We build and run lifting tables in our own workshops, and we repair them ourselves. Each table needs a screw jack: a linear actuator turned by a motor that is already bolted to the frame. The motor has a brake, and the table's guides keep the lifted end from turning and take all side load. Most lifts are light; a few carry the full load, slowly and at least ten minutes apart.

The workshops are dusty and gritty, at 0 to 40 °C. Our fitters must be able to regrease the jack from outside, and to renew any dirt guard without opening the gearing. If a limit switch fails, the jack must stop at its own ends without coming apart.

The frame is fixed. The jack stands on a flat face with four M20 bolts on 140 x 180 mm. The lifting axis lies midway across the 140 mm, 60 mm from one pair of bolts and 120 mm from the other. The input axis crosses 67 mm above the face, 60 mm from the lifting axis toward the far pair. Its 25 mm keyed shaft (8 x 7 key) ends 138 mm from the middle. The table takes an M36 x 2 male thread, at least 30 mm long.

| Need | Target or limit |
|---|---|
| Load, push or pull | 147 kN |
| Stroke | 290 mm, with at least 8 mm more at each end |
| Lift per input turn | 4 mm |
| Input torque at full load | 147 N·m at most |
| Input speed | 1,800 rpm light, 250 rpm at full load |
| Motor brake, at the input | 120 N·m |
| Life, up and down | 3,000 full-load lifts and 20,000 at a third or less |
| Top of thread above mounting face, table down | 470 mm at most |
| Room below the face | 95 mm diameter, 260 mm deep |
| Mass | 50 kg at most |
| Yearly number | 300 |

# The design

## What 147 N·m at the input allows

Without friction, full load needs 147,000 × 0.004 / 2π = 94 N·m. The limit is 147 N·m, so at least 64% of the work must reach the table. A sliding trapezoidal thread passes on about a third with one start, and about two thirds with a steep lead. Behind gearing of 74%, even the steep one needs 94 / (0.67 × 0.74) = 190 N·m. The screw must therefore run on balls.

A ball screw runs back under load, so the brake holds the table. Holding takes no more than the frictionless 94 N·m, against 120 N·m available.

## Which part travels

| Choice | Option | Result |
|---|---|---|
| Travel | Nut climbs a turning screw | 120 case + 310 travel + at least 100 nut = 530 mm lowered; the limit is 470 |
| | **Screw rises through a turning nut** | 420 mm lowered; the tail uses the room below |
| Lead and ratio | 16 mm, 4:1 | Half the wheel torque, but twice the bearing turns per lift |
| | 40 mm, 10:1 | A quarter more load on the wheel's teeth |
| | **32 mm, 8:1** | 9.06 nut turns per stroke |
| Worm | One start | 7.5° lead angle; 60% efficient at a friction coefficient of 0.08 |
| | **Two starts** | 14.7°; 74% |

The main bearings settle the lead. At full load their equivalent load exceeds the dynamic rating, where the catalogue's life formula no longer holds, so their turns should be few. The full-load lifts take 3,000 × 18.1 = 54,000 turns, and a 16 mm lead would take 109,000.

## Gearing inside 60 mm centres

The wheel must surround a 50 mm screw, so its pitch diameter is 80 mm: 16 teeth of module 5. The worm is 48 mm over its threads and 26 mm at the root.

With the ball screw at 90%, the wheel carries 147,000 × 0.032 / 2π / 0.9 = 832 N·m, or 832 / 0.040 = 21 kN at the teeth. The worm stage must then be 832 / (8 × 147) = 71% efficient, so friction has to stay below about 0.09. Hence the hardened, polished flanks and a bronze wheel.

I estimate 190 MPa of compression at the tooth roots. Phosphor bronze runs well in grease against hardened steel, but cast it yields near 150 MPa, so its teeth would give way at 147 × 150/190 = 116 kN. I choose cast nickel-aluminium bronze, which yields near 280 MPa. Friction is the price, as it rubs harder. Flank pressure is also high, near 1,000 MPa by estimate.

The teeth are cut to the envelope of a worm 3 mm larger than the real one. This crowns them, so they keep their backlash when load shifts the wheel in its bearings.

## Balls, nut and screw

One track with a 2.5-turn circuit would have a static rating near 150 kN, which leaves no margin. Two tracks, half a turn apart, hold 102 loaded 8 mm balls and give about 300 kN. Each circuit has its own return tube, on opposite flats of the nut, so the load is even about the axis.

The screw's root is 42.9 mm. At full stroke, 536 mm stands between the nut's middle and the tip. Even with the tip free, it buckles only at π² × 206,000 × 166,000 / (4 × 536²) = 294 kN.

Our lathe takes 500 mm. The screw is 498 mm long, and the rod end is a separate piece on an M30 x 2 stud. Tightened to 1,000 N·m, the stud clamps with about 1,000 / (0.2 × 0.030) = 167 kN. That is only 14% above a full pull, so whether the joint stays shut is to be tested; if it opens, the torque must rise. A hardened 10 mm pin locks it. The table's guides must hold 832 N·m on the rod end.

## Two load paths

**Push** goes from nut to wheel hub, lower bearing, gear case and frame. **Pull** goes from nut to upper bearing, nut housing and six M12 screws, at 24.5 kN each.

Thrust ball bearings would need radial bearings beside them for the tooth forces. A pair of opposed tapered rollers takes both. Size 33113 has a static rating of 208 kN against an equivalent 128 kN. A larger size would widen both castings, with only 5 kg in hand.

The worm runs in two 32205 B bearings. Their life at full load is (36/25)^3.33 = 3.4 million turns, against 435,000 for the full-load lifts. Shims under the nut housing and the side covers set both preloads.

## When a limit switch fails

The stops lie 10 mm beyond each end of the stroke.

- **Lowered:** the rod collar's skirt lands on the housing's neck. Full load gives 147,000 / 884 mm² = 166 MPa, and a motor that drives on can double it. At 332 MPa both faces yield (free-cutting steel near 245, common ductile iron at 250 to 320), so both need stronger grades.
- **Raised:** a stop nut on the screw's tail meets the ball nut. Friction there takes part of the torque, so the rated input stalls at about 832 / (0.0057 + 0.1 × 0.0266) = 100 kN; with the full load pulling upward, the stop carries about 200 kN. On its 293 mm² face that is 683 MPa; 42CrMo4 this thick yields near 650, so the stop nut must be hardened. Its left-hand thread tightens as the ball nut winds up against it, and a set screw holds it when the motor reverses.

## Keeping grit out and grease in

A bellows covers the screw above and a closed tube covers it below. At 1,800 rpm the screw moves 120 mm/s, and the bellows breathes under a litre a second through four 6 mm holes that face down. A lip seal closes the input side and a cap the other.

Under the bellows, an acetal wiper in the housing's neck scrapes grit off the screw's lands. It doesn't reach into the tracks, so grit that settles there can still get to the balls. In the end of the nut it would be shut in by the housing, out of the fitters' reach. It is slim enough for the neck's 56 mm bore, as a wider bore would eat into the face on which the collar lands. A set screw under the bellows' cuff holds it.
 One nipple greases the gears; the other feeds a groove round the nut, which leads to the balls. Chloroprene and nitrile rubber suit 0 to 40 °C. There are no cables or hoses; switches belong to the table.

## Pieces at 300 a year

| Pieces | Material | Process |
|---|---|---|
| Gear case, nut housing | Ductile iron | Sand cast, machined |
| Side covers | Steel S355 | Milled from plate |
| Shims, tube clamps | Steel DC01 | Laser cut; clamps formed |
| Rear tube, cap | Steel S235 | Turned tube, laser-cut disc, welded |
| Worm shaft, rod end, tail retainer | 42CrMo4 | Turned; worm induction hardened and polished |
| Worm wheel | Nickel-aluminium bronze | Turned, gaps milled |
| Ball nut, ball screw | 16MnCr5 | Turned, case hardened, lapped |
| Return tubes | 16MnCr5 | Bent, milled, case hardened |
| Rod collar | 11SMnPb30 | Turned |
| Bellows, cuffs | Rubber CR | Moulded |
| Wiper | Acetal | Turned |
| Nameplate | Aluminium 1050 | Laser cut |

Sand casting suits this number and gives the gear case its worm chamber with one core. It asks for 1.1° of draft from a parting through the screw's axis. Bearings, balls, seal, cap, key, pin, nipples, plug, hose clamps and screws are bought.

## Building and repairing it

1. Press nut and wheel together. Join screw and rod end, pass the screw through, and fit the stop nut.
2. Load the balls, tubes and clamps; press on the main cones.
3. Lower this unit into the gear case and wind in the worm from the side.
4. Fit worm bearings, covers, nut housing, wiper and rear tube.
5. Fit collar and bellows, then grease.

To change the bellows, the fitter frees the table and two hose clamps. The neck cuff's 74 mm bore passes over the 68 mm collar skirt, so nothing else is opened. To change the wiper, the fitter also takes off the collar and the wiper's set screw, and pulls the wiper up with a hook in its slit. Tapped holes in covers and housing let screws jack them off.

## Check against the brief

| Target | Verdict |
|---|---|
| 147 kN | Met at the wheel's teeth, by estimate; they reach yield at 147 × 280/190 = 217 kN. Nickel-aluminium bronze rubs harder than phosphor bronze, so friction and flank wear have to be tested with it |
| Stroke and overtravel | Met: 290 mm, plus 10 at each end |
| 4 mm per turn | Met: 32 / 8 |
| 147 N·m | To be tested; 64% efficiency is needed, and about 65% is estimated at a friction coefficient of 0.08, as with phosphor bronze. The stronger wheel may fall short: at 0.10 it would give 61%, and need 94 / 0.61 = 154 N·m |
| Input speeds | To be tested; at full load and 250 rpm, 1.4 kW of loss for 17 s warms 45 kg by about 1 K |
| Brake 120 N·m | Met for holding: 94 at most |
| Life | To be tested. The wheel's teeth stay below yield, at 190 of 280 MPa, but whether they bear this 54,000 times without cracking is open; so are main bearings, wheel flanks, the ball screw, as 147 kN exceeds its dynamic rating of 100, and the worm's root, bent with an estimated 261 MPa each turn. Fatigue at both roots has to be worked out with their notches. The 20,000 light lifts add 362,000 turns; the ball screw bears (100/49)³ = 8.5 million of these |
| Lowered height | Met: 420 of 470 mm |
| Room below | Met: 84 of 95 mm diameter, 230 of 260 mm deep |
| Mass | Met: about 45 of 50 kg |
| Mounting, input, rod thread | Met: bolts on 140 x 180 mm, shaft end at 138 mm, 67 mm up; 38 mm of thread, of 30 needed, stands above the collar |
| Dust, 0 to 40 °C | To be tested, also for grit in the screw's tracks, which the wiper doesn't reach; if it harms the balls, the wiper needs teeth in the tracks and freedom to turn |
| Greasing, dirt guard | Met: both nipples are outside, and bellows and wiper come off with the housing closed; lip seal and cap sit in the covers' outer faces |
| Stops | To be tested, once the faces are stronger: a load that acts toward a stop adds to the motor's force on it, and the motor's inertia has yet to be counted |
| 300 a year | Feasible; milling 16 tooth gaps per wheel is the slow step |

## Strong teeth, paid for in friction

The brake holds the table only through the wheel's teeth, and if they strip, the load falls; whether the table has a catch of its own is still to be asked. So strength comes before easy running in the choice of bronze. The price may be more than 147 N·m at the input: torque at full load is the first test, and release waits for it. If it exceeds 147 N·m, the bronze or the worm's lead angle must change.

design.py (build123d, millimetres) builds the pieces and their assembly, and ends with product, the parts list, where each made piece names the folder of its shop programs. Part 1 of 2:

FILE: design.py
"""Worm gear screw jack with a high-lead ball screw: 147 kN, 290 mm stroke, 4 mm a turn of the worm.

The jack's own frame: Z along the screw from the mounting face, X along the worm toward the input, Y toward the worm.
"""

import functools
import math
from bisect import bisect_left
from itertools import accumulate, takewhile

from build123d import *


# Axes and ratings
STROKE, OVERTRAVEL, CLOSING = 290, 10, 145  # a stop lies OVERTRAVEL beyond each end, for the host to brake in; the screw stands CLOSING above the lower stop
LOAD_N, INPUT_NM = 147000, 147
CENTRES, WORM_Z = 60, 67
SHIM = 0.38
MAIN_PRESS, SIDE_PRESS = 0.05, 0.025  # interference of the cones on their journals, and of the nut in the wheel
PLAY = 0.05  # clearance of a spigot in its register
EDGE = 1  # lead-in chamfers
DRILL_POINT = 140
FINE_PITCH, RELIEF_W, RELIEF_DEPTH = 2, 4, 2.8  # of the threads that are cut on the lathe

# Tapered roller bearings: bore, outside, width over all, cone width, cup width, angle of the cup's race
MAIN_BORE, MAIN_D, MAIN_T, MAIN_B, MAIN_C, MAIN_ANGLE = 65, 110, 34, 34, 26.5, 15  # ISO 355 33113: C0 208 kN against P0 128 kN at full load
SIDE_BORE, SIDE_D, SIDE_T, SIDE_B, SIDE_C, SIDE_ANGLE = 25, 52, 19.25, 18, 15, 21  # ISO 355 32205 B, the steep one: C 36 kN against P 25 kN at full load

# Nut housing
HOUSING_Z, HOUSING_D, HOUSING_H = 120, 135, 164
FLANGE_D, FLANGE_T, ROOT_FILLET = 180, 15, 2
BEVEL_H, BEVEL_D = 17, 114
NECK_D, NECK_H = 74, 16
NECK_BORE = 56  # admits the bar that cuts the bearing's seat behind it
SPIGOT_D, SPIGOT_H = 126, 5
ROOM_D = 115  # clears the return tubes as they turn
BOLT_CIRCLE, BOLTS, BOLT_D, BOLT_L, BOLT_HOLE = 160, 6, 12, 35, 13.5
JACKING_D, JACKING_ANGLE = 8, 150
HOUSING_NIPPLE_ANGLE, NIPPLE_TAPPED, NIPPLE_DRILLED, NIPPLE_WAY = -30, 7, 9, 4  # the nipple feeds the groove round the nut

# Side covers
COVER_X, COVER_W, COVER_T, COVER_CORNER = 76, 70, 7, 6
COVER_PITCH, COVER_SCREW_D, COVER_SCREW_L, COVER_HOLE = 53, 10, 25, 11
COVER_JACKING_D, COVER_JACKING_AT = 5, (13, 30)
COVER_SPIGOT_H, COVER_BORE, SIDE_LEAD_IN = 8, 36, 2  # the spigot pushes the bearing's cup
CAGE_D, CAGE_H = 42, 3  # room for a worm bearing's cage
SEAL_D, SEAL_W = 42, 7  # DIN 3760 seat

# Gear case
DRAFT, RIDGE_R = math.tan(math.radians(1.1)), 150  # from the parting at Y = 0
CASE_H, PAD_X = HOUSING_Z - SHIM, COVER_X - SHIM
BASE_HALF, BASE_Y, BASE_T, BASE_CORNER = 92, (-80, 139), 22.5, 20  # half width and thickness at the parting
MOUNT_X, MOUNT_Y, MOUNT_HOLE = 70, (-60, 120), 21  # for M20 bolts
SPOT_D, SPOT_Z, SPOT_H = 34, 18.5, 8
BARREL_R, BODY_H, SHOULDER_Y = 74, 118.5, 99
HUMP_Y, HUMP_HALF, HUMP_FOOT, HUMP_H = 124, 43, 56, 98
RING_Z, RING_Y = 89.5, 22
PAD_Y, PAD_Z = (-10, 97), (27.5, 106.5)
SKIM_Y, SKIM_Z, SKIM_R = (-22, 20, 110), (26, 91, 135), 9.5  # what the cutter sweeps as it faces a pad
BOSS_D, BOSS_H = 84, 18
SEAT_Z, CONE_RELIEF_D, CONE_RELIEF_H = 10, 96, 6  # room for a main bearing's cage, to DIN 5418
WELL_D, WELL_Z, TAIL_BORE = 116, 40, 62
CHAMBER_HALF, CHAMBER_Y, CHAMBER_Z = 30, 109, (38, 101)
BOLT_DRILLED, BOLT_TAPPED = 25, 22.3
COVER_DRILLED, COVER_TAPPED = 22.5, 20
GREASE_D, GREASE_PITCH = 10, 1  # DIN 71412 nipples; a DIN 906 plug on the input side
PLATE_W, PLATE_H, PLATE_T, PLATE_Z = 60, 38, 0.46, 59

# Rear tube
TUBE_D, TUBE_WALL, TUBE_END = 69.85, 4, -230
TUBE_THREAD, TUBE_THREAD_L = 68, 16
CAP_T, CAP_D = 3.04, 64

# Worm set, right-handed
STARTS, TEETH, MODULE, PRESSURE_ANGLE, BACKLASH = 2, 16, 5, 20, 0.2  # in the worm's axial section
WORM_PITCH_D, TIP_CLEARANCE, WORM_FILLET = 38, 1, 1.5  # the root's fillets end under the wheel's tips
HOB_OVERSIZE = 3  # over the worm's diameter: it crowns the teeth, so that they keep their backlash as the load shifts the wheel in its bearings
WHEEL_PITCH_D, WORM_LEAD = TEETH * MODULE, round(STARTS * math.pi * MODULE, 3)
WORM_D, WORM_ROOT = WORM_PITCH_D + 2 * MODULE, WORM_PITCH_D - 2 * (MODULE + TIP_CLEARANCE)
WORM_L, WORM_CORE = 60, 33
WHEEL_D, THROAT_R = 96, WORM_ROOT / 2 + TIP_CLEARANCE
CUP_X = COVER_X - COVER_SPIGOT_H
SHOULDER_X = CUP_X - SIDE_T
SHAFT_D, SHAFT_END, JOURNAL_END = 25, 138, 86  # input 25 h7
BLIND_END = 78
KEY_W, KEY_H, KEY_L = 8, 7, 40  # DIN 6885 key for the host's coupling
KEYWAY_W, KEYWAY_DEPTH, KEYWAY_L, KEY_TURN = KEY_W - 0.03, 4, 48, 217  # 8 P9

# Worm wheel, from its thrust shoulder
WHEEL_Z = SEAT_Z + MAIN_T
MESH_Z = WORM_Z - WHEEL_Z
WHEEL_BORE, HUB_D, HUB_Z, HUB_FLOOR = 56, 100, 48, 61  # the nut's end stands on the hub's floor
REGISTER_D, REGISTER_L, HUB_GAP = 80, 20, 0.5  # the nut is pressed into the hub, which centres it
DOG_W, DOG_H = 24, 12  # two dogs on the hub drive the nut either way, with 95 MPa on their flanks at full load

# Ball screw
SCREW_D, LEAD, TRACKS, BALL_D, BALL_CIRCLE = 50, 32, 2, 8, 51
TRACK_R, TRACK_OFFSET = 4.16, 0.1
TRACK_STRETCH = math.hypot(1, LEAD / math.pi / BALL_CIRCLE)  # from the section square to the track to the one through the screw's axis
TRACK_DEEP = math.sqrt(TRACK_R**2 - TRACK_OFFSET**2) - TRACK_OFFSET
TRACK_WIDE = TRACK_DEEP * TRACK_STRETCH
SCREW_L, TAIL_D, TAIL_L = 480, 40, 18  # the rod end is a piece of its own, to keep within the lathe's 500
STUD_D, STUD_L, PILOT_D, PILOT_END = 30, 30, 28, 50  # the rod end's shoulder and stud take push and pull, and its pilot centres it
JOINT_CHAMFER, SOFT_L = 4, 56  # the chamfer trims the ends of the tracks; no ball runs on the soft end
ROD_FLATS, ROD_FLAT_Z, ROD_FLAT_L, ROD_FLAT_R = 41, 28, 40, 8  # for the spanner that tightens the stud to 1000 N m, so that the shoulder stays shut under a pull
PIN_D, PIN_L, PIN_HOLE, PIN_SPOT_D, PIN_SPOT_X = 10, 45, 9.98, 14, 21  # a hardened dowel through socket and pilot locks the stud against the screw's torque
PIN_Z = -2.5 * LEAD / TRACKS  # in the middle of a land, on both sides
RETAINER_D, RETAINER_SCREW_D, RETAINER_SCREW_L = 55.4, 6, 6  # a stop nut on a left-hand M40 x 2, which the turning nut can only tighten
NUT_Z = WHEEL_Z + HUB_FLOOR
RANGE = [-CLOSING, STROKE + 2 * OVERTRAVEL - CLOSING]
SCREW_TOP = NUT_Z - RANGE[1] + SCREW_L

# Ball nut, from the end that stands in the hub
# Each track has one circuit, with its tube on a flat of its own: 102 loaded balls, evenly about the axis, give C0a 300 kN and Ca 100 kN.
NUT_D, NUT_L, NUT_BORE, FLAT_Y, FLAT_R = HUB_D, 130, 51.5, 34, 0.76
CIRCUIT_TURNS, CIRCUIT_Z = 2.5, 69
CIRCUIT_RISE = CIRCUIT_TURNS * LEAD
TRACK_Z = CIRCUIT_Z + CIRCUIT_RISE / 2  # where a track crosses +X
RUN_OUT_D, RUN_OUTS = 60, ((7, 19), (119, 129))  # the tracks end in these; the upper one also spreads the grease
SLOT_FLOOR, SLOT_R = 38, 4  # for the hub's dogs
LAND_GAP, LAND_W, GREASE_GROOVE, GREASE_GROOVE_D, GREASE_WAY = 0.3, 12, 5, 103, 5  # a grooved land runs close in the housing, and leads the nipple's grease to the balls
GREASE_Z = NUT_L - LAND_W / 2
WIPER_T, WIPER_BORE, WIPER_SLIT = 22, 50.2, 3.5  # a plain sleeve on the lands, with no tooth in the track; it reaches below the rod end's joint when the screw is down
WIPER_SCREW_D, WIPER_SCREW_L, WIPER_POCKET, WIPER_FLOOR = 6, 10, 6.4, 26  # its set screw ends in a pocket, whose floor keeps it off the lands
RETURN_D, RETURN_WALL, RETURN_BEND, RETURN_SEAT_Y, RETURN_Y = 11.112, 1.2, 15, 16, 46
RETURN_HOLE, RETURN_MOUTH, RETURN_MOUTH_L, BALL_HOLE = 11.4, 12.2, 3, 8.9
TONGUE_Y, TONGUE_Z, TONGUE_TIP, TONGUE_TAPER = 6, (-1, 2), 0.4, 4  # a thin wedge at the track's root, under the balls
PICKUP_X, PICKUP_LIFT = BALL_CIRCLE / 2 + 0.2, 1.2  # each passage is tangent to the track, and lies as much further from the circuit's middle as a ball climbs or sinks on its way out
PICKUP_Z = CIRCUIT_RISE / 2 + PICKUP_LIFT
PASSAGE_Y, PASSAGE_R, RETURN_FIRST = -1, BALL_D / 2, 8  # the round end of a passage, and the first ball in it
RETURN_SLANT = math.degrees(math.atan2(PICKUP_Z, PICKUP_X))
RETURN_SPAN = 2 * math.hypot(PICKUP_Z, PICKUP_X)
CLAMP_T, CLAMP_W, CLAMP_L, CLAMP_BEND, CLAMP_ANGLE = 1.52, 14, 56, 1.6, 75
CLAMP_PITCH, CLAMP_SCREW_D, CLAMP_SCREW_L, CLAMP_HOLE, CLAMP_TAPPED, CLAMP_DRILLED = 44, 4, 8, 4.5, 7.7, 9

# Rod end and its collar
ROD_THREAD, ROD_TOP = 36, 555  # M36 x 2 for the host's clevis or plate
COLLAR_Z, COLLAR_D, COLLAR_H, COLLAR_SCREW_D, COLLAR_SCREW_L = 500, 54, 17, 6, 8
COLLAR_SEAT, SKIRT_D, SKIRT_BORE = 12, 68, 51  # the collar's skirt lands on the neck, and bears the rated load there
SKIRT_L = COLLAR_Z - CLOSING - HOUSING_Z - HOUSING_H - NECK_H
ROD_SHOULDER, ROD_L = COLLAR_Z - COLLAR_SEAT - SCREW_TOP, ROD_TOP - SCREW_TOP  # from the screw's top face

SKIN, CREST_D, CREST_R, VALLEY_R = 1, 118, 1.5, 6.5
VALLEY_D = 86
FOLDS, FOLD_PITCH, FIRST_CREST = 10, 18, 25
VENTS, VENT_D, VENT_CIRCLE = 4, 6, 94  # in the neck's cuff; they pass a litre a second at full speed
RIM_D, RIM_LIP_D, RIM_SEAT_D, CUFF_L = 121, 114, 110, 16
RIB_H, RIB_W = 0.5, 4  # the band squeezes a rib of the cuff into a groove
BELLOWS_Z = HOUSING_Z + HOUSING_H
NECK_RIB_Z, COLLAR_RIB_Z = NECK_H / 2 + 0.5, COLLAR_H - CUFF_L / 2  # the middle of each cuff
BAND_W, BAND_T, SQUEEZE = 13, 0.8, 0.2  # each band presses its cuff thinner by SQUEEZE
BAND_ANGLES = (240, -24)

BELOW = (Align.CENTER, Align.CENTER, Align.MAX)
ABOVE = (Align.CENTER, Align.CENTER, Align.MIN)


def half_section(points):
    """A turned piece's half section through (diameter, z) points."""
    with BuildSketch(Plane.XZ) as section:
        with BuildLine():
            Polyline([(d / 2, z) for d, z in points], close=True)
        make_face()
    return section.sketch


def round_corners(sketch, radii):
    """Rounds the corner of the open sketch that lies nearest to each point."""
    for point, radius in radii:
        fillet(sketch.vertices().sort_by_distance((*point, 0))[0], radius)


def rim_of(faces):
    """The edges round a patch of faces."""
    return [edge for face in faces for edge in face.edges() if sum(edge in other.edges() for other in faces) == 1]


def tapped_hole(d, pitch, tapped, drilled):
    """A blind tapped hole, down from z = 0, with its drill's point."""
    core = round(d - pitch + 0.01, 1)
    point = core / 2 / math.tan(math.radians(DRILL_POINT / 2))
    with BuildPart() as hole:
        revolve(half_section([(0, 0), (d, 0), (d, -tapped), (core, -tapped), (core, -drilled), (0, -drilled - point)]), Axis.Z)
    return hole.part


def cuff_rib(d, z):
    """The rib inside a cuff of that diameter, and so the groove that takes it."""
    with BuildPart() as rib, Locations((0, 0, z)):
        Cylinder((d + SKIN) / 2, RIB_W)
        Cylinder(d / 2 - RIB_H, RIB_W, mode=Mode.SUBTRACT)
    return rib.part


def ball_tracks(crosses_at, low, high):
    """Turns of the right-hand ball tracks that cover low to high; one crosses +X at the given z."""
    pitch = LEAD / TRACKS
    first = crosses_at - pitch * math.ceil((crosses_at - low + TRACK_WIDE) / pitch + TRACKS - 1)
    with BuildPart() as turn:
        with BuildLine() as path:
            Helix(LEAD, LEAD, BALL_CIRCLE / 2)
        with BuildSketch(Plane.XZ):
            with BuildLine():
                r, contact = BALL_CIRCLE / 2, TRACK_R / math.sqrt(2) - TRACK_OFFSET
                for out, up in ((1, 1), (-1, 1), (-1, -1), (1, -1)):
                    ThreePointArc((r + out * TRACK_DEEP, 0), (r + out * contact, up * contact * TRACK_STRETCH), (r, up * TRACK_WIDE))
            make_face()
        sweep(path=path.line, is_frenet=True)
    return [Pos(0, 0, first + k * pitch) * turn.part for k in range(math.ceil((high + TRACK_WIDE - first) / pitch))]


# ---------------------------------------------------------------- frame

MOUNT_HOLES = [(side * MOUNT_X, y) for side in (-1, 1) for y in MOUNT_Y]
SIDES = [Plane((side * PAD_X, CENTRES, WORM_Z), x_dir=(0, 0, -side), z_dir=(side, 0, 0)) for side in (1, -1)]


def drafted_slab(z_parting, way, z_other):
    """A slab across X whose face leans away from z_parting on both sides of the parting, with the ridge rounded."""
    reach = 2 * BASE_HALF
    with BuildPart() as slab:
        with BuildSketch(Plane.YZ) as side:
            end = z_parting - way * DRAFT * reach
            with BuildLine():
                Polyline((-reach, z_other), (reach, z_other), (reach, end), (0, z_parting), (-reach, end), close=True)
            make_face()
            round_corners(side, [((0, z_parting), RIDGE_R)])
        extrude(amount=reach, both=True)
    return slab.part


def body_plan():
    """The barrel round the wheel, the block round the worm and the grease hump, seen along the screw."""
    lean = math.atan(DRAFT)
    tangent = (BARREL_R * math.cos(lean), BARREL_R * math.sin(lean))
    shoulder = (tangent[0] - DRAFT * (SHOULDER_Y - tangent[1]), SHOULDER_Y)
    right = [tangent, shoulder, (HUMP_FOOT, SHOULDER_Y), (HUMP_HALF, HUMP_Y)]
    with BuildSketch() as plan:
        with BuildLine():
            Polyline(right + [(-x, y) for x, y in reversed(right)])
            ThreePointArc((-tangent[0], tangent[1]), (0, -BARREL_R), tangent)
        make_face()
        round_corners(plan, [((side * x, y), r) for side in (-1, 1) for (x, y), r in zip(right[1:], (4.5, 10, 7))])
    return plan.sketch


def pad_outline():
    """The pad under a side cover, seen along the worm."""
    low = [(y, PAD_Z[0] + DRAFT * abs(y)) for y in (PAD_Y[0], 0, PAD_Y[1])]
    high = [(y, PAD_Z[1] - DRAFT * abs(y)) for y in (PAD_Y[1], 0, PAD_Y[0])]
    with BuildSketch() as pad:
        with BuildLine():
            Polyline(low + high, close=True)
        make_face()
        round_corners(pad, [(low[0], 6), (low[2], 6), (high[0], 6)])
    return pad.sketch


@functools.cache
def case_skin():
    """The gear case's outside, solid."""
    with BuildPart() as base:
        with BuildSketch() as plan:
            right = [(BASE_HALF - DRAFT * abs(y), y) for y in (BASE_Y[0], 0, BASE_Y[1])]
            with BuildLine():
                Polyline(right + [(-x, y) for x, y in reversed(right)], close=True)
            make_face()
            round_corners(plan, [((side * x, y), BASE_CORNER if y else RIDGE_R) for side in (-1, 1) for x, y in right])
        extrude(amount=2 * BASE_T)
        add(drafted_slab(BASE_T, 1, -BASE_T), mode=Mode.INTERSECT)
        fillet([e for e in base.edges() if e.bounding_box().min.Z > BASE_T / 2 and e.length < BASE_HALF * 1.9], 2)
    with BuildPart() as body:
        extrude(Pos(0, 0, BASE_T / 2) * body_plan(), amount=BODY_H)
        with BuildSketch(Plane.YZ) as side:
            crease = (SHOULDER_Y + 2, BODY_H - DRAFT * (SHOULDER_Y + 2))
            beyond = (2 * HUMP_Y - crease[0], 2 * HUMP_H - crease[1])
            with BuildLine():
                Polyline((-HUMP_Y, 0), (beyond[0], 0), beyond, crease, (-HUMP_Y, BODY_H + DRAFT * HUMP_Y), close=True)
            make_face()
            round_corners(side, [(crease, 8)])
        extrude(amount=BASE_HALF, both=True, mode=Mode.INTERSECT)
        crown = [f for f in body.faces() if f.normal_at().Z > 0.3]
        fillet(rim_of(crown), 4)
    with BuildPart() as ring:
        with BuildSketch(Plane.XY.offset(RING_Z - 1)) as plan:
            Circle(FLANGE_D / 2)
            with Locations((0, RING_Y)):
                Rectangle(2 * FLANGE_D, FLANGE_D, align=(Align.CENTER, Align.MIN), mode=Mode.SUBTRACT)
            round_corners(plan, [((side * FLANGE_D / 2, RING_Y), 9) for side in (-1, 1)])
        extrude(amount=CASE_H - RING_Z + 1)
        add(drafted_slab(RING_Z, -1, 2 * CASE_H), mode=Mode.INTERSECT)
        fillet(rim_of([f for f in ring.faces() if f.normal_at().Z < -0.9]), 3)
    with BuildPart() as skin:
        add(base.part)
        add(body.part)
        fillet([e for e in skin.edges(Select.NEW) if e.bounding_box().min.Z > BASE_T * 0.8], 5)
        add(ring.part)
        fillet([e for e in skin.edges(Select.NEW) if e.bounding_box().max.Z < RING_Z + 2 and e.bounding_box().max.Y < 2], 3)
        with BuildSketch(Plane.XY.offset(CASE_H)):  # land under the housing's flange
            add(body_plan())
            Circle(FLANGE_D / 2, mode=Mode.INTERSECT)
        extrude(amount=-9)
        split(bisect_by=Plane.XY.offset(CASE_H), keep=Keep.BOTTOM)
        with BuildSketch(Plane.YZ):
            add(pad_outline())
        extrude(amount=PAD_X, both=True)
        Cylinder(BOSS_D / 2, BOSS_H, align=BELOW)
    return skin.part


@functools.cache
def case_room():
    """What the core leaves inside the gear case: the wheel's well and the worm's chamber."""
    with BuildPart() as room:
        with BuildSketch(Plane.XZ) as well:
            with Locations((0, WELL_Z)):
                Rectangle(WELL_D / 2, CASE_H, align=(Align.MIN, Align.MIN))
            round_corners(well, [((WELL_D / 2, WELL_Z), 4)])
        revolve(axis=Axis.Z)
        with BuildPart() as chamber:
            with BuildSketch(Plane.YZ):
                slope = (BODY_H - HUMP_H) * 0.7
                with BuildLine():
                    Polyline((CENTRES - 20, WELL_Z + 3), (CENTRES + 10, CHAMBER_Z[0]), (CHAMBER_Y, CHAMBER_Z[0]), (CHAMBER_Y, CHAMBER_Z[1] - slope),
                             (CHAMBER_Y - slope, CHAMBER_Z[1]), (CENTRES - 20, CHAMBER_Z[1]), close=True)
                make_face()
            extrude(amount=CHAMBER_HALF, both=True)
            fillet(chamber.edges(), 5)
    return room.part


REGISTER_Z, RELIEF_Z = CASE_H - SPIGOT_H - 1, SEAT_Z - CONE_RELIEF_H
CASE_BORE = [(SPIGOT_D + 2 * EDGE, CASE_H), (SPIGOT_D, CASE_H - EDGE), (SPIGOT_D, REGISTER_Z), (MAIN_D + 2 * EDGE, REGISTER_Z), (MAIN_D + 2 * EDGE, WELL_Z),
             (MAIN_D, WELL_Z - EDGE), (MAIN_D, SEAT_Z), (CONE_RELIEF_D, SEAT_Z), (CONE_RELIEF_D, RELIEF_Z), (TAIL_BORE, RELIEF_Z)]
BOSS_RELIEF = (TUBE_THREAD_L - BOSS_H, TUBE_THREAD_L - BOSS_H + RELIEF_W)


def make_gear_case():
    with BuildPart() as case:
        add(case_skin())
        add(case_room(), mode=Mode.SUBTRACT)
        thread = [(TAIL_BORE, BOSS_RELIEF[1]), (TUBE_THREAD + 0.5, BOSS_RELIEF[1]), (TUBE_THREAD + 0.5, BOSS_RELIEF[0]), (TUBE_THREAD, BOSS_RELIEF[0]), (TUBE_THREAD, -BOSS_H)]
        revolve(half_section([(0, CASE_H), *CASE_BORE, *thread, (0, -BOSS_H)]), Axis.Z, mode=Mode.SUBTRACT)
        chamfer(case.edges().group_by(Axis.Z)[0].sort_by(SortBy.LENGTH)[-1], EDGE)
        with Locations(*MOUNT_HOLES):
            Cylinder(MOUNT_HOLE / 2, BASE_T, align=ABOVE, mode=Mode.SUBTRACT)
            with Locations((0, 0, SPOT_Z)):
                Cylinder(SPOT_D / 2, SPOT_H, align=ABOVE, mode=Mode.SUBTRACT)
        with Locations((0, 0, CASE_H)), PolarLocations(BOLT_CIRCLE / 2, BOLTS):
            add(tapped_hole(BOLT_D, 1.75, BOLT_TAPPED, BOLT_DRILLED), mode=Mode.SUBTRACT)
        with BuildSketch(Plane.YZ.offset(PAD_X), Plane.YZ.offset(-PAD_X - BASE_T)) as skim:
            (y0, y1, y2), (z0, z1, z2) = SKIM_Y, SKIM_Z
            with BuildLine():
                Polyline((y0, z0), (y2, z0), (y2, z2), (y1, z2), (y1, z1), (y0, z1), close=True)
            make_face()
            round_corners(skim, [((y0, z1), SKIM_R)])
        extrude(amount=BASE_T, dir=(1, 0, 0), mode=Mode.SUBTRACT)
        with Locations((0, CENTRES, WORM_Z)):
            Cylinder(SIDE_D / 2, 2 * PAD_X, rotation=(0, 90, 0), mode=Mode.SUBTRACT)
        with Locations(*SIDES):
            Cone(SIDE_D / 2, SIDE_D / 2 + SIDE_LEAD_IN, SIDE_LEAD_IN, align=BELOW, mode=Mode.SUBTRACT)
            with GridLocations(COVER_PITCH, COVER_PITCH, 2, 2):
                add(tapped_hole(COVER_SCREW_D, 1.5, COVER_TAPPED, COVER_DRILLED), mode=Mode.SUBTRACT)
        with Locations((0, 0, WORM_Z)):
            Cylinder(GREASE_D / 2, 2 * PAD_X, rotation=(0, 90, 0), mode=Mode.SUBTRACT)
    return case.part


CUP_FLOOR = NUT_Z + NUT_L + MAIN_T - HOUSING_Z
ROOM_TOP = CUP_FLOOR - MAIN_T - LAND_W - 2  # the bearing's seat runs on past the nut's land
HOUSING_TOP = HOUSING_H + NECK_H
HOUSING_INSIDE = [(ROOM_D + 2 * EDGE, -SPIGOT_H), (ROOM_D, EDGE - SPIGOT_H), (ROOM_D, ROOM_TOP - 1.5), (MAIN_D + 2 * EDGE, ROOM_TOP), (MAIN_D, ROOM_TOP + EDGE), (MAIN_D, CUP_FLOOR),
                  (CONE_RELIEF_D, CUP_FLOOR), (CONE_RELIEF_D, CUP_FLOOR + CONE_RELIEF_H), (NECK_BORE, CUP_FLOOR + CONE_RELIEF_H), (NECK_BORE, HOUSING_TOP - EDGE), (NECK_BORE + 2 * EDGE, HOUSING_TOP)]
HOUSING_OUTSIDE = [(NECK_D - 2 * EDGE, HOUSING_TOP), (NECK_D, HOUSING_TOP - EDGE), (NECK_D, HOUSING_H), (BEVEL_D, HOUSING_H), (HOUSING_D, HOUSING_H - BEVEL_H),
                   (HOUSING_D, FLANGE_T), (FLANGE_D - EDGE, FLANGE_T), (FLANGE_D, FLANGE_T - EDGE / 2)]
HOUSING_SPIGOT = [(SPIGOT_D - PLAY - 2 * EDGE, -SPIGOT_H), (SPIGOT_D - PLAY, EDGE - SPIGOT_H), (SPIGOT_D - PLAY, 0), (FLANGE_D - EDGE, 0), (FLANGE_D, EDGE / 2)]
HOUSING_NIPPLE = Rot(0, 0, HOUSING_NIPPLE_ANGLE) * Pos(HOUSING_D / 2, 0, NUT_Z + GREASE_Z - HOUSING_Z) * Rot(0, 90, 0)


def make_nut_housing():
    with BuildPart() as housing:
        revolve(half_section(HOUSING_INSIDE + HOUSING_OUTSIDE + HOUSING_SPIGOT[::-1]), Axis.Z)
        fillet(housing.edges().filter_by(GeomType.CIRCLE).filter_by_position(Axis.Z, FLANGE_T, FLANGE_T).sort_by(SortBy.RADIUS)[0], ROOT_FILLET)
        add(cuff_rib(NECK_D, HOUSING_H + NECK_RIB_Z), mode=Mode.SUBTRACT)
        with Locations(Plane.YZ), Locations((0, HOUSING_H + NECK_RIB_Z)):  # for the wiper's set screw, under the cuff
            Cylinder(WIPER_SCREW_D / 2, NECK_D, align=ABOVE, mode=Mode.SUBTRACT)
        with PolarLocations(BOLT_CIRCLE / 2, BOLTS):
            Cylinder(BOLT_HOLE / 2, FLANGE_T, align=ABOVE, mode=Mode.SUBTRACT)
        with PolarLocations(BOLT_CIRCLE / 2, 2, JACKING_ANGLE):
            Cylinder(JACKING_D / 2, FLANGE_T, align=ABOVE, mode=Mode.SUBTRACT)
        with Locations(HOUSING_NIPPLE):
            add(tapped_hole(GREASE_D, GREASE_PITCH, NIPPLE_TAPPED, NIPPLE_DRILLED), mode=Mode.SUBTRACT)
            Cylinder(NIPPLE_WAY / 2, HOUSING_D / 4, align=BELOW, mode=Mode.SUBTRACT)
    return housing.part


SHIM_D, SHIM_BORE, SHIM_HOLE = FLANGE_D - EDGE, SPIGOT_D + 2 * EDGE, 13


def make_housing_shim():
    with BuildPart() as shim:
        with BuildSketch():
            Circle(SHIM_D / 2)
            Circle(SHIM_BORE / 2, mode=Mode.SUBTRACT)
            with PolarLocations(BOLT_CIRCLE / 2, BOLTS):
                Circle(SHIM_HOLE / 2, mode=Mode.SUBTRACT)
        extrude(amount=SHIM)
    return shim.part


COVER_JACKING = [COVER_JACKING_AT, (-COVER_JACKING_AT[0], -COVER_JACKING_AT[1])]


def make_side_cover():
    with BuildPart() as cover:
        with BuildSketch():
            RectangleRounded(COVER_W, COVER_W, COVER_CORNER)
        extrude(amount=COVER_T)
        chamfer(cover.edges().group_by(Axis.Z)[-1], EDGE / 2)
        Cylinder((SIDE_D - PLAY) / 2, COVER_SPIGOT_H, align=BELOW)
        chamfer(cover.edges().sort_by(Axis.Z)[0], EDGE / 2)
        with Locations((0, 0, -COVER_SPIGOT_H)):
            Cylinder(CAGE_D / 2, CAGE_H, align=ABOVE, mode=Mode.SUBTRACT)
        with Locations((0, 0, COVER_T)):
            CounterBoreHole(COVER_BORE / 2, SEAL_D / 2, SEAL_W)
            Cone(SEAL_D / 2, (SEAL_D + EDGE) / 2, EDGE / 2, align=BELOW, mode=Mode.SUBTRACT)
            with GridLocations(COVER_PITCH, COVER_PITCH, 2, 2):
                Hole(COVER_HOLE / 2)
            with Locations(*COVER_JACKING):
                Hole(COVER_JACKING_D / 2)
    return cover.part


COVER_SHIM_BORE = SIDE_D + 2 * SIDE_LEAD_IN


def make_cover_shim():
    with BuildPart() as shim:
        with BuildSketch():
            RectangleRounded(COVER_W, COVER_W, COVER_CORNER)
            Circle(COVER_SHIM_BORE / 2, mode=Mode.SUBTRACT)
            with GridLocations(COVER_PITCH, COVER_PITCH, 2, 2):
                Circle(COVER_HOLE / 2, mode=Mode.SUBTRACT)
        extrude(amount=SHIM)
    return shim.part


TUBE_L, TUBE_BORE = -BOSS_H - TUBE_END, TUBE_D - 2 * TUBE_WALL
TUBE_RELIEF_D = TUBE_THREAD - RELIEF_DEPTH


def make_rear_tube():
    """z = 0 is the shoulder that meets the boss under the base."""
    with BuildPart() as tube:
        threaded = [(TUBE_THREAD - 3, TUBE_THREAD_L), (TUBE_THREAD, TUBE_THREAD_L - 1.5), (TUBE_THREAD, RELIEF_W), (TUBE_RELIEF_D, RELIEF_W), (TUBE_RELIEF_D, 0)]
        capped = [(TUBE_D, EDGE - TUBE_L), (TUBE_D - 2 * EDGE, -TUBE_L), (CAP_D, -TUBE_L), (CAP_D, CAP_T - TUBE_L), (TUBE_BORE, CAP_T - TUBE_L)]
        revolve(half_section([(TUBE_BORE, TUBE_THREAD_L), *threaded, (TUBE_D, 0), *capped]), Axis.Z)
    return tube.part


CAP_GAP = 0.3  # root gap of the weld


def make_tube_cap():
    with BuildPart() as cap:
        with BuildSketch():
            Circle((CAP_D - CAP_GAP) / 2)
        extrude(amount=CAP_T)
    return cap.part


PLATE_CORNER = 2


def make_nameplate():
    with BuildPart() as plate:
        with BuildSketch():
            RectangleRounded(PLATE_W, PLATE_H, PLATE_CORNER)
        extrude(amount=PLATE_T)
    return plate.part


# ---------------------------------------------------------------- worm set

WORM_FLANK = math.tan(math.radians(PRESSURE_ANGLE))
JOURNAL_D, INPUT_D, WORM_BEVEL = SIDE_BORE + SIDE_PRESS, SHAFT_D - 0.01, 4
WORM_INPUT_HALF = [(INPUT_D - 2 * EDGE, SHAFT_END), (INPUT_D, SHAFT_END - EDGE), (INPUT_D, JOURNAL_END), (JOURNAL_D, JOURNAL_END), (JOURNAL_D, SHOULDER_X), (WORM_CORE, SHOULDER_X),
                   (WORM_CORE, WORM_L / 2 + WORM_BEVEL), (WORM_D, WORM_L / 2)]
WORM_BLIND_HALF = [(JOURNAL_D - 2 * EDGE, -BLIND_END), (JOURNAL_D, EDGE - BLIND_END), *((d, -z) for d, z in WORM_INPUT_HALF[4:])]
GAP_TURN = 270 - KEY_TURN  # from the keyway round to a gap in the middle of the threads


def worm_gap(d):
    """The width of the gap between two threads of the worm, at a diameter."""
    return WORM_LEAD / STARTS / 2 + (d - WORM_PITCH_D) * WORM_FLANK


def make_worm_shaft():
    """z = 0 is the middle of the threads; the keyway faces +X."""
    with BuildPart() as turn:
        with BuildLine() as path:
            Helix(WORM_LEAD, WORM_LEAD, WORM_PITCH_D / 2)
        with BuildSketch(Plane.XZ) as gap:
            with BuildLine():
                Polyline([(d / 2, way * worm_gap(d) / 2) for d, way in ((WORM_ROOT, -1), (WORM_D + 1, -1), (WORM_D + 1, 1), (WORM_ROOT, 1))], close=True)
            make_face()
            fillet(gap.vertices().group_by(Axis.X)[0], WORM_FILLET)
        sweep(path=path.line, is_frenet=True)
    with BuildPart() as worm:
        revolve(half_section([(0, SHAFT_END), *WORM_INPUT_HALF, *WORM_BLIND_HALF[::-1], (0, -BLIND_END)]), Axis.Z)
        for start in range(STARTS):
            for lap in range(-2, 2):
                add(Pos(0, 0, lap * WORM_LEAD) * Rot(0, 0, GAP_TURN + start * 360 / STARTS) * turn.part, mode=Mode.SUBTRACT)
        with BuildSketch(Plane.YZ.offset(SHAFT_D / 2 - KEYWAY_DEPTH)):
            with Locations((0, SHAFT_END)):
                SlotOverall(2 * KEYWAY_L, KEYWAY_W, rotation=90)
        extrude(amount=KEY_H, mode=Mode.SUBTRACT)
    return worm.part


def hob_profile():
    """One side of a thread of the worm, further out by the oversize, thicker by the backlash and with a full round tip: (radius, half thickness, lean of the face) from the tip inward."""
    lean = math.radians(PRESSURE_ANGLE)
    half = lambda r: (WORM_LEAD / STARTS - worm_gap(2 * r) + BACKLASH) / 2
    nose = half(WORM_D / 2) / math.cos(lean)
    leans = [math.pi / 2 - (math.pi / 2 - lean) * k / 100 for k in range(100)]
    radii = [WORM_D / 2 - k / 50 for k in range(100 * (MODULE + TIP_CLEARANCE))]
    thread = [(WORM_D / 2 + nose * (math.sin(a) - math.sin(lean)), nose * math.cos(a), a) for a in leans] + [(r, half(r), lean) for r in radii]
    return [(r + HOB_OVERSIZE / 2, *rest) for r, *rest in thread]


def generated(r, half, lean, z, side):
    """Where a point of the hob's profile touches the wheel, z from the worm's axis: there, its normal passes through the pitch line."""
    pitch_r, rise = WHEEL_PITCH_D / 2, WORM_LEAD / 2 / math.pi * (1 + HOB_OVERSIZE / WORM_PITCH_D)  # the hob has the worm's lead angle
    round_worm = math.asin(-z / r)
    y = CENTRES + HOB_OVERSIZE / 2 - r * math.cos(round_worm)
    x = (pitch_r - y) / (side * math.tan(lean) * math.cos(round_worm) - rise * z / r**2)
    rolled = (x - side * half - rise * round_worm) / pitch_r
    return x * math.cos(rolled) - y * math.sin(rolled), x * math.sin(rolled) + y * math.cos(rolled), z


def part_way(points, share):
    """The point that lies a share of the way along a row of points."""
    run = [0, *accumulate(map(math.dist, points, points[1:]))]
    k = max(1, bisect_left(run, share * run[-1]))
    start, end = Vector(points[k - 1]), Vector(points[k])
    return start + (end - start) * (share * run[-1] - run[k - 1]) / (run[k] - run[k - 1])


@functools.cache
def tooth_gap():
    """One gap of the wheel, about +Y: what a thread of the hob sweeps as the two roll together. It runs out at both ends, so that the teeth stand between two whole rims."""
    sections = []
    for k in range(-12, 13):
        z = (MESH_Z + EDGE) * math.sin(k / 12) / math.sin(1)
        flanks = [list(takewhile(lambda p: math.hypot(*p[:2]) < WHEEL_D / 2 + 2, (generated(*point, z, side) for point in hob_profile()))) for side in (-1, 1)]
        points = [part_way(flanks[n > 0], abs(n / 12) ** 1.3) for n in range(-12, 13)]
        sections.append(Wire([Edge.make_spline(points, parameters=list(range(len(points)))), Edge.make_line(points[-1], points[0])]))
    return Solid.make_loft(sections)


MAIN_JOURNAL, JOURNAL_L = MAIN_BORE + MAIN_PRESS, MAIN_B - 1
HUB_TOP = HUB_FLOOR + REGISTER_L - HUB_GAP
DOG_TOP = HUB_TOP + DOG_H
WHEEL_LOWER = [(MAIN_JOURNAL - 2 * EDGE, -JOURNAL_L), (MAIN_JOURNAL, EDGE - JOURNAL_L), (MAIN_JOURNAL, 0), (WHEEL_D - 2 * EDGE, 0), (WHEEL_D, EDGE), (WHEEL_D, HUB_Z), (HUB_D, HUB_Z + 2)]
WHEEL_UPPER = [(HUB_D - 2 * EDGE, DOG_TOP), (HUB_D, DOG_TOP - EDGE)]
WHEEL_INSIDE = [(WHEEL_BORE + 2 * EDGE, -JOURNAL_L), (WHEEL_BORE, EDGE - JOURNAL_L), (WHEEL_BORE, HUB_FLOOR)]
WHEEL_REGISTER = [(REGISTER_D + 3 * EDGE, DOG_TOP), (REGISTER_D + EDGE, DOG_TOP - EDGE), (REGISTER_D + EDGE, HUB_TOP - 0.5), (REGISTER_D, HUB_TOP - 1.5), (REGISTER_D, HUB_FLOOR)]


def make_worm_wheel():
    """z = 0 is the thrust shoulder; a gap faces +Y at the worm's height, and the dogs stand on the X axis."""
    with BuildPart() as wheel:
        revolve(half_section(WHEEL_INSIDE + WHEEL_REGISTER[::-1] + WHEEL_UPPER + WHEEL_LOWER[::-1]), Axis.Z)
        with BuildSketch(Plane.XY.offset(HUB_TOP)):
            Circle(HUB_D)
            Rectangle(2 * HUB_D, DOG_W, mode=Mode.SUBTRACT)
        extrude(amount=DOG_H, mode=Mode.SUBTRACT)
        with Locations((0, 0, MESH_Z)):
            Torus(CENTRES, THROAT_R, mode=Mode.SUBTRACT)
        for tooth in range(TEETH):
            add(Pos(0, 0, MESH_Z) * Rot(0, 0, tooth * 360 / TEETH) * tooth_gap(), mode=Mode.SUBTRACT)
    return wheel.part


# ---------------------------------------------------------------- ball screw

NUT_TOP = NUT_L + JOURNAL_L
NUT_SPIGOT, LAND_D, LAND_Z = REGISTER_D + MAIN_PRESS, MAIN_D - 2 * LAND_GAP, NUT_L - LAND_W
NUT_UPPER = [(MAIN_JOURNAL - EDGE, NUT_TOP), (MAIN_JOURNAL, NUT_TOP - EDGE / 2), (MAIN_JOURNAL, NUT_L), (LAND_D - EDGE, NUT_L), (LAND_D, NUT_L - EDGE / 2)]
NUT_LOWER = [(NUT_SPIGOT - 2 * EDGE, 0), (NUT_SPIGOT, EDGE), (NUT_SPIGOT, REGISTER_L), (NUT_D - 2 * EDGE, REGISTER_L), (NUT_D, REGISTER_L + EDGE), (NUT_D, LAND_Z),
             (LAND_D - EDGE, LAND_Z), (LAND_D, LAND_Z + EDGE / 2)]
SLOT_Z, SLOT_L = REGISTER_L + DOG_H / 2, DOG_H + 2 * SLOT_R
FLAT_Z = REGISTER_L - EDGE
CIRCUITS = [Pos(0, 0, CIRCUIT_Z) * Rot(0, 0, k * 360 / TRACKS) for k in range(TRACKS)]
RETURN_HOLES = [Location((way * PICKUP_X, FLAT_Y, way * PICKUP_Z), (-90, 0, 0)) for way in (-1, 1)]
CLAMP_SEAT = Plane((0, FLAT_Y, 0), x_dir=(-math.sin(math.radians(RETURN_SLANT)), 0, math.cos(math.radians(RETURN_SLANT))), z_dir=(0, 1, 0)).location
CLAMP_SCREWS = [circuit * CLAMP_SEAT * Pos(way * CLAMP_PITCH / 2, 0) for circuit in CIRCUITS for way in (-1, 1)]


def make_ball_nut():
    with BuildPart() as passage:
        Cylinder(BALL_HOLE / 2, FLAT_Y - PASSAGE_Y, align=BELOW)
        fillet(passage.edges().sort_by(Axis.Z)[0], PASSAGE_R)
        Cylinder(RETURN_HOLE / 2, FLAT_Y - RETURN_SEAT_Y, align=BELOW)
        Cylinder(RETURN_MOUTH / 2, RETURN_MOUTH_L, align=BELOW)
    low, high = (sum(run_out) / 2 for run_out in RUN_OUTS)
    with BuildPart() as nut:
        revolve(half_section([(NUT_BORE, 0), (NUT_BORE, NUT_TOP)] + NUT_UPPER + NUT_LOWER[::-1]), Axis.Z)
        for z0, z1 in RUN_OUTS:
            with Locations((0, 0, z0)):
                Cylinder(RUN_OUT_D / 2, z1 - z0, align=ABOVE, mode=Mode.SUBTRACT)
        for turn in ball_tracks(TRACK_Z, low + TRACK_WIDE, high - TRACK_WIDE):
            add(turn & Solid.make_cylinder(NUT_D, high - low, Plane.XY.offset(low)), mode=Mode.SUBTRACT)
        revolve(half_section([(d, GREASE_Z + way * GREASE_GROOVE / 2) for d, way in ((GREASE_GROOVE_D, -1), (MAIN_D, -1), (MAIN_D, 1), (GREASE_GROOVE_D, 1))]), Axis.Z, mode=Mode.SUBTRACT)
        with Locations((0, 0, GREASE_Z)):
            Cylinder(GREASE_WAY / 2, MAIN_D, rotation=(0, 90, 0), mode=Mode.SUBTRACT)
        for side in (-1, 1):
            with BuildSketch(Plane((side * SLOT_FLOOR, 0, SLOT_Z), x_dir=(0, 1, 0), z_dir=(side, 0, 0))):
                RectangleRounded(DOG_W + PLAY, SLOT_L, SLOT_R)
            extrude(amount=DOG_W, mode=Mode.SUBTRACT)
        with BuildSketch(Plane.YZ), Locations((0, (FLAT_Z + LAND_Z) / 2)), GridLocations(2 * FLAT_Y + NUT_D, 0, 2, 1):
            RectangleRounded(NUT_D, LAND_Z - FLAT_Z, FLAT_R)
        extrude(amount=NUT_D, both=True, mode=Mode.SUBTRACT)
        with Locations(*CIRCUITS), Locations(*RETURN_HOLES):
            add(passage.part, mode=Mode.SUBTRACT)
        with Locations(*CLAMP_SCREWS):
            add(tapped_hole(CLAMP_SCREW_D, 0.7, CLAMP_TAPPED, CLAMP_DRILLED), mode=Mode.SUBTRACT)
    return nut.part


def return_path(leg_end):
    """A return tube's centre line, about the middle of its circuit."""
    with BuildLine() as path:
        ends = [(way * PICKUP_X, way * PICKUP_Z) for way in (-1, 1)]
        FilletPolyline([(x, y, z) for (x, z), y in ((ends[0], leg_end), (ends[0], RETURN_Y), (ends[1], RETURN_Y), (ends[1], leg_end))], radius=RETURN_BEND)
    return path.wire()


TONGUE_TIP_D = RETURN_D - 2 * (RETURN_WALL - TONGUE_TIP)


def make_return_tube():
    """Each leg ends in a tapered tongue that dips into the screw's track and lifts the balls out."""
    path = return_path(TONGUE_Y)
    with BuildPart() as taper:
        revolve(half_section([(TONGUE_TIP_D, 0), (2 * RETURN_D, 0), (2 * RETURN_D, 2 * TONGUE_TAPER), (2 * RETURN_D - TONGUE_TIP_D, 2 * TONGUE_TAPER)]), Axis.Z)
    with BuildPart() as tube:
        with BuildSketch(Plane(path @ 0, z_dir=path % 0)):
            Circle(RETURN_D / 2)
            Circle(RETURN_D / 2 - RETURN_WALL, mode=Mode.SUBTRACT)
        sweep(path=path)
        with BuildSketch(Plane.XZ):
            Rectangle(NUT_L, NUT_L)
            with Locations(*((way * (PICKUP_X - RETURN_D / 2), way * (PICKUP_Z + sum(TONGUE_Z) / 2)) for way in (-1, 1))):
                Rectangle(RETURN_D, TONGUE_Z[1] - TONGUE_Z[0], mode=Mode.SUBTRACT)
        extrude(amount=-RETURN_SEAT_Y, mode=Mode.SUBTRACT)
        with Locations(*(hole * Pos(0, 0, TONGUE_Y - FLAT_Y) for hole in RETURN_HOLES)):
            add(taper.part, mode=Mode.SUBTRACT)
    return tube.part


SADDLE_H = RETURN_Y - FLAT_Y
SADDLE_FOOT = RETURN_D / 2 / math.sin(math.radians(CLAMP_ANGLE)) + SADDLE_H / math.tan(math.radians(CLAMP_ANGLE))
SADDLE_HALF = SADDLE_FOOT + (CLAMP_BEND + CLAMP_T) * math.tan(math.radians(CLAMP_ANGLE / 2))
CLAMP_CORNER = 3


def make_tube_clamp():
    """A saddle across the middle of a return tube; z = 0 is the nut's flat."""
    with BuildPart() as clamp:
        with BuildSketch(Plane.XZ):
            slope = math.tan(math.radians(CLAMP_ANGLE))
            for lift, mode in ((CLAMP_T, Mode.ADD), (0, Mode.SUBTRACT)):
                foot = SADDLE_FOOT + lift * math.tan(math.radians(CLAMP_ANGLE / 2))
                hat = [(-foot, lift), (0, lift + foot * slope), (foot, lift)]
                with BuildSketch(mode=mode) as layer:
                    with BuildLine():
                        Polyline((-CLAMP_L, -1), (-CLAMP_L, lift), *hat, (CLAMP_L, lift), (CLAMP_L, -1), close=True)
                    make_face()
                    round_corners(layer, [(p, RETURN_D / 2 + lift if p[1] > lift else CLAMP_BEND + CLAMP_T - lift) for p in hat])
        extrude(amount=CLAMP_W, both=True)
        with BuildSketch():
            RectangleRounded(CLAMP_L, CLAMP_W, CLAMP_CORNER)
            with GridLocations(CLAMP_PITCH, 0, 2, 1):
                Circle(CLAMP_HOLE / 2, mode=Mode.SUBTRACT)
        extrude(amount=FLAT_Y, both=True, mode=Mode.INTERSECT)
    return clamp.part


WIPER_Z = HOUSING_Z + HOUSING_TOP - 2 * EDGE - WIPER_T  # it stays below the face on which the collar lands
WIPER_SECTION = [(NECK_BORE - PLAY - 2 * EDGE, 0), (NECK_BORE - PLAY, EDGE), (NECK_BORE - PLAY, WIPER_T), (WIPER_BORE, WIPER_T), (WIPER_BORE, 0)]


def make_wiper():
    """A slit sleeve in the housing's neck: a hook in the slit pulls it out."""
    with BuildPart() as wiper:
        revolve(half_section(WIPER_SECTION), Axis.Z)
        Box(NECK_BORE, WIPER_SLIT, WIPER_T, align=(Align.MAX, Align.CENTER, Align.MIN), mode=Mode.SUBTRACT)
        with Locations(Plane.YZ.offset(WIPER_FLOOR)), Locations((0, BELLOWS_Z + NECK_RIB_Z - WIPER_Z)):
            Cylinder(WIPER_POCKET / 2, WIPER_SCREW_L, align=ABOVE, mode=Mode.SUBTRACT)
    return wiper.part


SOCKET_TAPPED, SOCKET_L = STUD_L + 3, PILOT_END + 1
TAIL_END, TAIL_RELIEF_D = -SCREW_L - TAIL_L, TAIL_D - RELIEF_DEPTH
SCREW_OUTSIDE = [(SCREW_D - 2 * JOINT_CHAMFER, 0), (SCREW_D, -JOINT_CHAMFER), (SCREW_D, EDGE - SCREW_L), (SCREW_D - 2 * EDGE, -SCREW_L)]
SCREW_TAIL = [(TAIL_RELIEF_D, -SCREW_L), (TAIL_RELIEF_D, -SCREW_L - RELIEF_W), (TAIL_D, -SCREW_L - RELIEF_W), (TAIL_D, TAIL_END + 1.5), (TAIL_D - 3, TAIL_END)]
PIN_PLACE = Location((0, 0, PIN_Z), (0, 90, 0))


def make_ball_screw():
    """z = 0 is its top face."""
    with BuildPart() as screw:
        socket = [(0, -SOCKET_L), (PILOT_D, -SOCKET_L), (PILOT_D, -SOCKET_TAPPED), (STUD_D, -SOCKET_TAPPED), (STUD_D, 0)]
        revolve(half_section([*socket, *SCREW_OUTSIDE, *SCREW_TAIL, (0, TAIL_END)]), Axis.Z)
        for turn in ball_tracks(0, -SCREW_L, 0):
            add(turn, mode=Mode.SUBTRACT)
        with Locations(*(Plane((side * PIN_SPOT_X, 0, PIN_Z), z_dir=(side, 0, 0)) for side in (-1, 1))):
            Cylinder(PIN_SPOT_D / 2, PIN_SPOT_D, align=ABOVE, mode=Mode.SUBTRACT)
        with Locations(PIN_PLACE):
            Cylinder(PIN_HOLE / 2, SCREW_D, mode=Mode.SUBTRACT)
    return screw.part


ROD_UPPER = [(ROD_THREAD - 3, ROD_L), (ROD_THREAD, ROD_L - 1.5), (ROD_THREAD, ROD_SHOULDER + RELIEF_W), (ROD_THREAD - RELIEF_DEPTH, ROD_SHOULDER + RELIEF_W),
             (ROD_THREAD - RELIEF_DEPTH, ROD_SHOULDER), (SCREW_D - 2 * EDGE, ROD_SHOULDER), (SCREW_D, ROD_SHOULDER - EDGE)]

STUD_RELIEF_D, STUD_RELIEFS = STUD_D - RELIEF_DEPTH, [(-STUD_L - RELIEF_W, -STUD_L), (-RELIEF_W, 0)]
ROD_LOWER = [(PILOT_D - PLAY - 2 * EDGE, -PILOT_END), (PILOT_D - PLAY, EDGE - PILOT_END), (PILOT_D - PLAY, -STUD_L - RELIEF_W), (STUD_RELIEF_D, -STUD_L - RELIEF_W),
             (STUD_RELIEF_D, -STUD_L), (STUD_D, -STUD_L), (STUD_D, -RELIEF_W), (STUD_RELIEF_D, -RELIEF_W), (STUD_RELIEF_D, 0), (SCREW_D - 2 * JOINT_CHAMFER, 0), (SCREW_D, JOINT_CHAMFER)]


def make_rod_end():
    with BuildPart() as rod:
        revolve(half_section([(0, ROD_L), *ROD_UPPER, *ROD_LOWER[::-1], (0, -PILOT_END)]), Axis.Z)
        with BuildSketch(Plane.YZ), Locations((0, ROD_FLAT_Z)), GridLocations(ROD_FLATS + SCREW_D, 0, 2, 1):
            RectangleRounded(SCREW_D, ROD_FLAT_L, ROD_FLAT_R)
        extrude(amount=SCREW_D, both=True, mode=Mode.SUBTRACT)
        with Locations(PIN_PLACE):
            Cylinder(PIN_HOLE / 2, SCREW_D, mode=Mode.SUBTRACT)
    return rod.part


COLLAR_SCREW_Z, SKIRT_Z = 10, (-2, -9)  # the skirt flares out under the cuff
COLLAR_OUTSIDE = [(COLLAR_D - EDGE, COLLAR_H), (COLLAR_D, COLLAR_H - EDGE / 2), (COLLAR_D, SKIRT_Z[0]), (SKIRT_D, SKIRT_Z[1]), (SKIRT_D, EDGE / 2 - SKIRT_L), (SKIRT_D - EDGE, -SKIRT_L)]
COLLAR_INSIDE = [(SKIRT_BORE + 2 * EDGE, -SKIRT_L), (SKIRT_BORE, EDGE - SKIRT_L), (SKIRT_BORE, -COLLAR_SEAT)]


def make_rod_collar():
    with BuildPart() as collar:
        revolve(half_section([*COLLAR_OUTSIDE, *COLLAR_INSIDE, (ROD_THREAD, -COLLAR_SEAT), (ROD_THREAD, COLLAR_H)]), Axis.Z)
        add(cuff_rib(COLLAR_D, COLLAR_RIB_Z), mode=Mode.SUBTRACT)
        with Locations(Plane.YZ), Locations((0, COLLAR_SCREW_Z)):
            Cylinder(COLLAR_SCREW_D / 2, COLLAR_D, align=ABOVE, mode=Mode.SUBTRACT)
    return collar.part


RETAINER_SCREW_Z, RETAINER_BREAK = -10, 0.2
RETAINER_FLATS, RETAINER_FLAT_L = 50, 8  # for a spanner
RETAINER_OUTSIDE = [(RETAINER_D - 2 * RETAINER_BREAK, 0), (RETAINER_D, -RETAINER_BREAK), (RETAINER_D, EDGE - TAIL_L), (RETAINER_D - 2 * EDGE, -TAIL_L)]


def make_tail_retainer():
    """It passes through the wheel and meets the nut's end; z = 0 is its seat on the screw's shoulder."""
    with BuildPart() as retainer:
        revolve(half_section([(TAIL_D, 0), *RETAINER_OUTSIDE, (TAIL_D, -TAIL_L)]), Axis.Z)
        with BuildSketch(Plane.XY.offset(-TAIL_L)):
            Circle(RETAINER_D)
            Rectangle(2 * RETAINER_D, RETAINER_FLATS, mode=Mode.SUBTRACT)
        extrude(amount=RETAINER_FLAT_L, mode=Mode.SUBTRACT)
        with Locations(Plane.YZ), Locations((0, RETAINER_SCREW_Z)):
            Cylinder(RETAINER_SCREW_D / 2, RETAINER_D, align=ABOVE, mode=Mode.SUBTRACT)
    return retainer.part


# ---------------------------------------------------------------- bellows

CRESTS = [FIRST_CREST + k * FOLD_PITCH for k in range(FOLDS + 1)]
BELLOWS_ENDS = (CRESTS[0] - CREST_R, CRESTS[-1] + CREST_R)
MOUTH_D = 112  # each end turns in as a lip, which is bonded to its cuff


@functools.cache
def bellows_body(outer):
    """All that lies inside the bellows' outer face, or inside its inner face."""
    crest_d, crest_r, valley_r = (CREST_D, CREST_R, VALLEY_R) if outer else (CREST_D - 2 * SKIN, CREST_R - SKIN, VALLEY_R + SKIN)
    crest, valley = crest_d / 2 - crest_r, VALLEY_D / 2 + VALLEY_R  # where the middles of the arcs lie
    flank = math.atan2(FOLD_PITCH / 2, valley - crest) - math.acos((crest_r + valley_r) / math.hypot(FOLD_PITCH / 2, valley - crest))
    on_crest = lambda z, way: (crest + crest_r * math.cos(flank), z + way * crest_r * math.sin(flank))
    on_valley = lambda z, way: (valley - valley_r * math.cos(flank), z + way * valley_r * math.sin(flank))
    with BuildPart() as body:
        with BuildSketch(Plane.XZ):
            with BuildLine():
                for z in CRESTS:
                    ThreePointArc(on_crest(z, -1), (crest_d / 2, z), on_crest(z, 1))
                for low, high in zip(CRESTS, CRESTS[1:]):
                    middle = (low + high) / 2
                    Line(on_crest(low, 1), on_valley(middle, -1))
                    ThreePointArc(on_valley(middle, -1), (valley - valley_r, middle), on_valley(middle, 1))
                    Line(on_valley(middle, 1), on_crest(high, -1))
                for (r, lip), end in zip((on_crest(CRESTS[0], -1), on_crest(CRESTS[-1], 1)), BELLOWS_ENDS):
                    Polyline((r, lip), *([(r - 0.3, end)] if outer else [(MOUTH_D / 2, lip), (MOUTH_D / 2, end)]), (0, end))
                Line(*((0, end) for end in BELLOWS_ENDS))
            make_face()
        revolve(axis=Axis.Z)
    return body.part


def make_bellows():
    with BuildPart() as bellows:
        add(bellows_body(True))
        add(bellows_body(False), mode=Mode.SUBTRACT)
    return bellows.part


# A cuff's bore, and how far the middle of its sleeve lies from the bellows' end.
NECK_CUFF = (NECK_D, BELLOWS_ENDS[0] - NECK_RIB_Z)
ROD_CUFF = (COLLAR_D, COLLAR_Z + COLLAR_RIB_Z - BELLOWS_Z - BELLOWS_ENDS[1])
RIM_H = 2 * CREST_R + SKIN


def make_cuff(bore, drop):
    """Sleeve and end disc; its rim wraps the bellows' last crest, which lies on z = 0."""
    end, root, sleeve = -drop - CUFF_L / 2, CUFF_L / 2 - drop, bore + 2 * SKIN
    with BuildPart() as cuff:
        with BuildSketch(Plane.XZ) as section:
            with BuildLine():
                Polyline([(d / 2, z) for d, z in ((bore, end), (bore, root + SKIN), (RIM_SEAT_D, 0), (CREST_D, 0), (CREST_D, RIM_H - SKIN), (RIM_LIP_D, RIM_H - 0.8 * SKIN),
                                                  (RIM_LIP_D, RIM_H), (RIM_D, RIM_H), (RIM_D, -SKIN), (RIM_SEAT_D, -SKIN), (sleeve, root + 0.3), (sleeve, end))], close=True)
            make_face()
            round_corners(section, [((RIM_D / 2, RIM_H), 2), ((RIM_D / 2, -SKIN), 2), ((CREST_D / 2, 0), 1), ((CREST_D / 2, RIM_H - SKIN), 1), ((bore / 2, root + SKIN), 1.8), ((sleeve / 2, root), 0.8)])
        revolve(axis=Axis.Z)
        add(cuff_rib(bore, -drop))
    return cuff.part


def make_neck_cuff():
    with BuildPart() as cuff:
        add(make_cuff(*NECK_CUFF))
        with PolarLocations(VENT_CIRCLE / 2, VENTS):
            Hole(VENT_D / 2)
    return cuff.part


def make_rod_cuff():
    return make_cuff(*ROD_CUFF)


# ---------------------------------------------------------------- bought parts


def bearing_race(bore, outside, cup_width, angle):
    """The cup's race diameters at its back and front, and the rollers' diameter."""
    front = outside - 3.6
    return front - 2 * cup_width * math.tan(math.radians(angle)), front, round(0.22 * (outside - bore), 1)


def make_cup(bore, outside, width, cone_width, cup_width, angle):
    """z = 0 is the cup's back face."""
    back, front, _ = bearing_race(bore, outside, cup_width, angle)
    with BuildPart() as cup:
        revolve(half_section([(back, 0), (outside - 2 * EDGE, 0), (outside, EDGE), (outside, cup_width - 0.3), (outside - 0.6, cup_width), (front, cup_width)]), Axis.Z)
    return cup.part


def make_cone(bore, outside, width, cone_width, cup_width, angle):
    """The inner ring with its rollers; z = 0 is the back face of its cup."""
    back, front, roller = bearing_race(bore, outside, cup_width, angle)
    slope = math.radians(angle)
    race = lambda z, depth: back + 2 * z * math.tan(slope) - 2 * depth / math.cos(slope)
    low, middle = width - cone_width, cup_width / 2 + 2
    with BuildPart() as cone:
        rib = race(width, roller * 0.8)
        revolve(half_section([(bore, low), (race(low, roller - 0.4), low), (race(width - 2, roller - 0.4), width - 2),
                              (rib, width - 2), (rib, width), (bore + 2 * EDGE, width), (bore, width - EDGE)]), Axis.Z)
        circle = race(middle, roller / 2 + 0.02)
        with Locations((0, 0, middle)), PolarLocations(circle / 2, int(math.pi * circle / (roller * 1.3))):
            Cylinder(roller / 2, cup_width - 4, rotation=(0, angle, 0))
    return cone.part


def make_socket_screw(d, length, head, key):
    with BuildPart() as screw:
        revolve(half_section([(0, d), (head - d / 6, d), (head, d * 0.9), (head, 0), (d, 0), (d, 0.6 - length), (d - 1.2, -length), (0, -length)]), Axis.Z)
        with BuildSketch(Plane.XY.offset(d)):
            RegularPolygon(key / 2, 6, major_radius=False)
        extrude(amount=-0.55 * d, mode=Mode.SUBTRACT)
    return screw.part
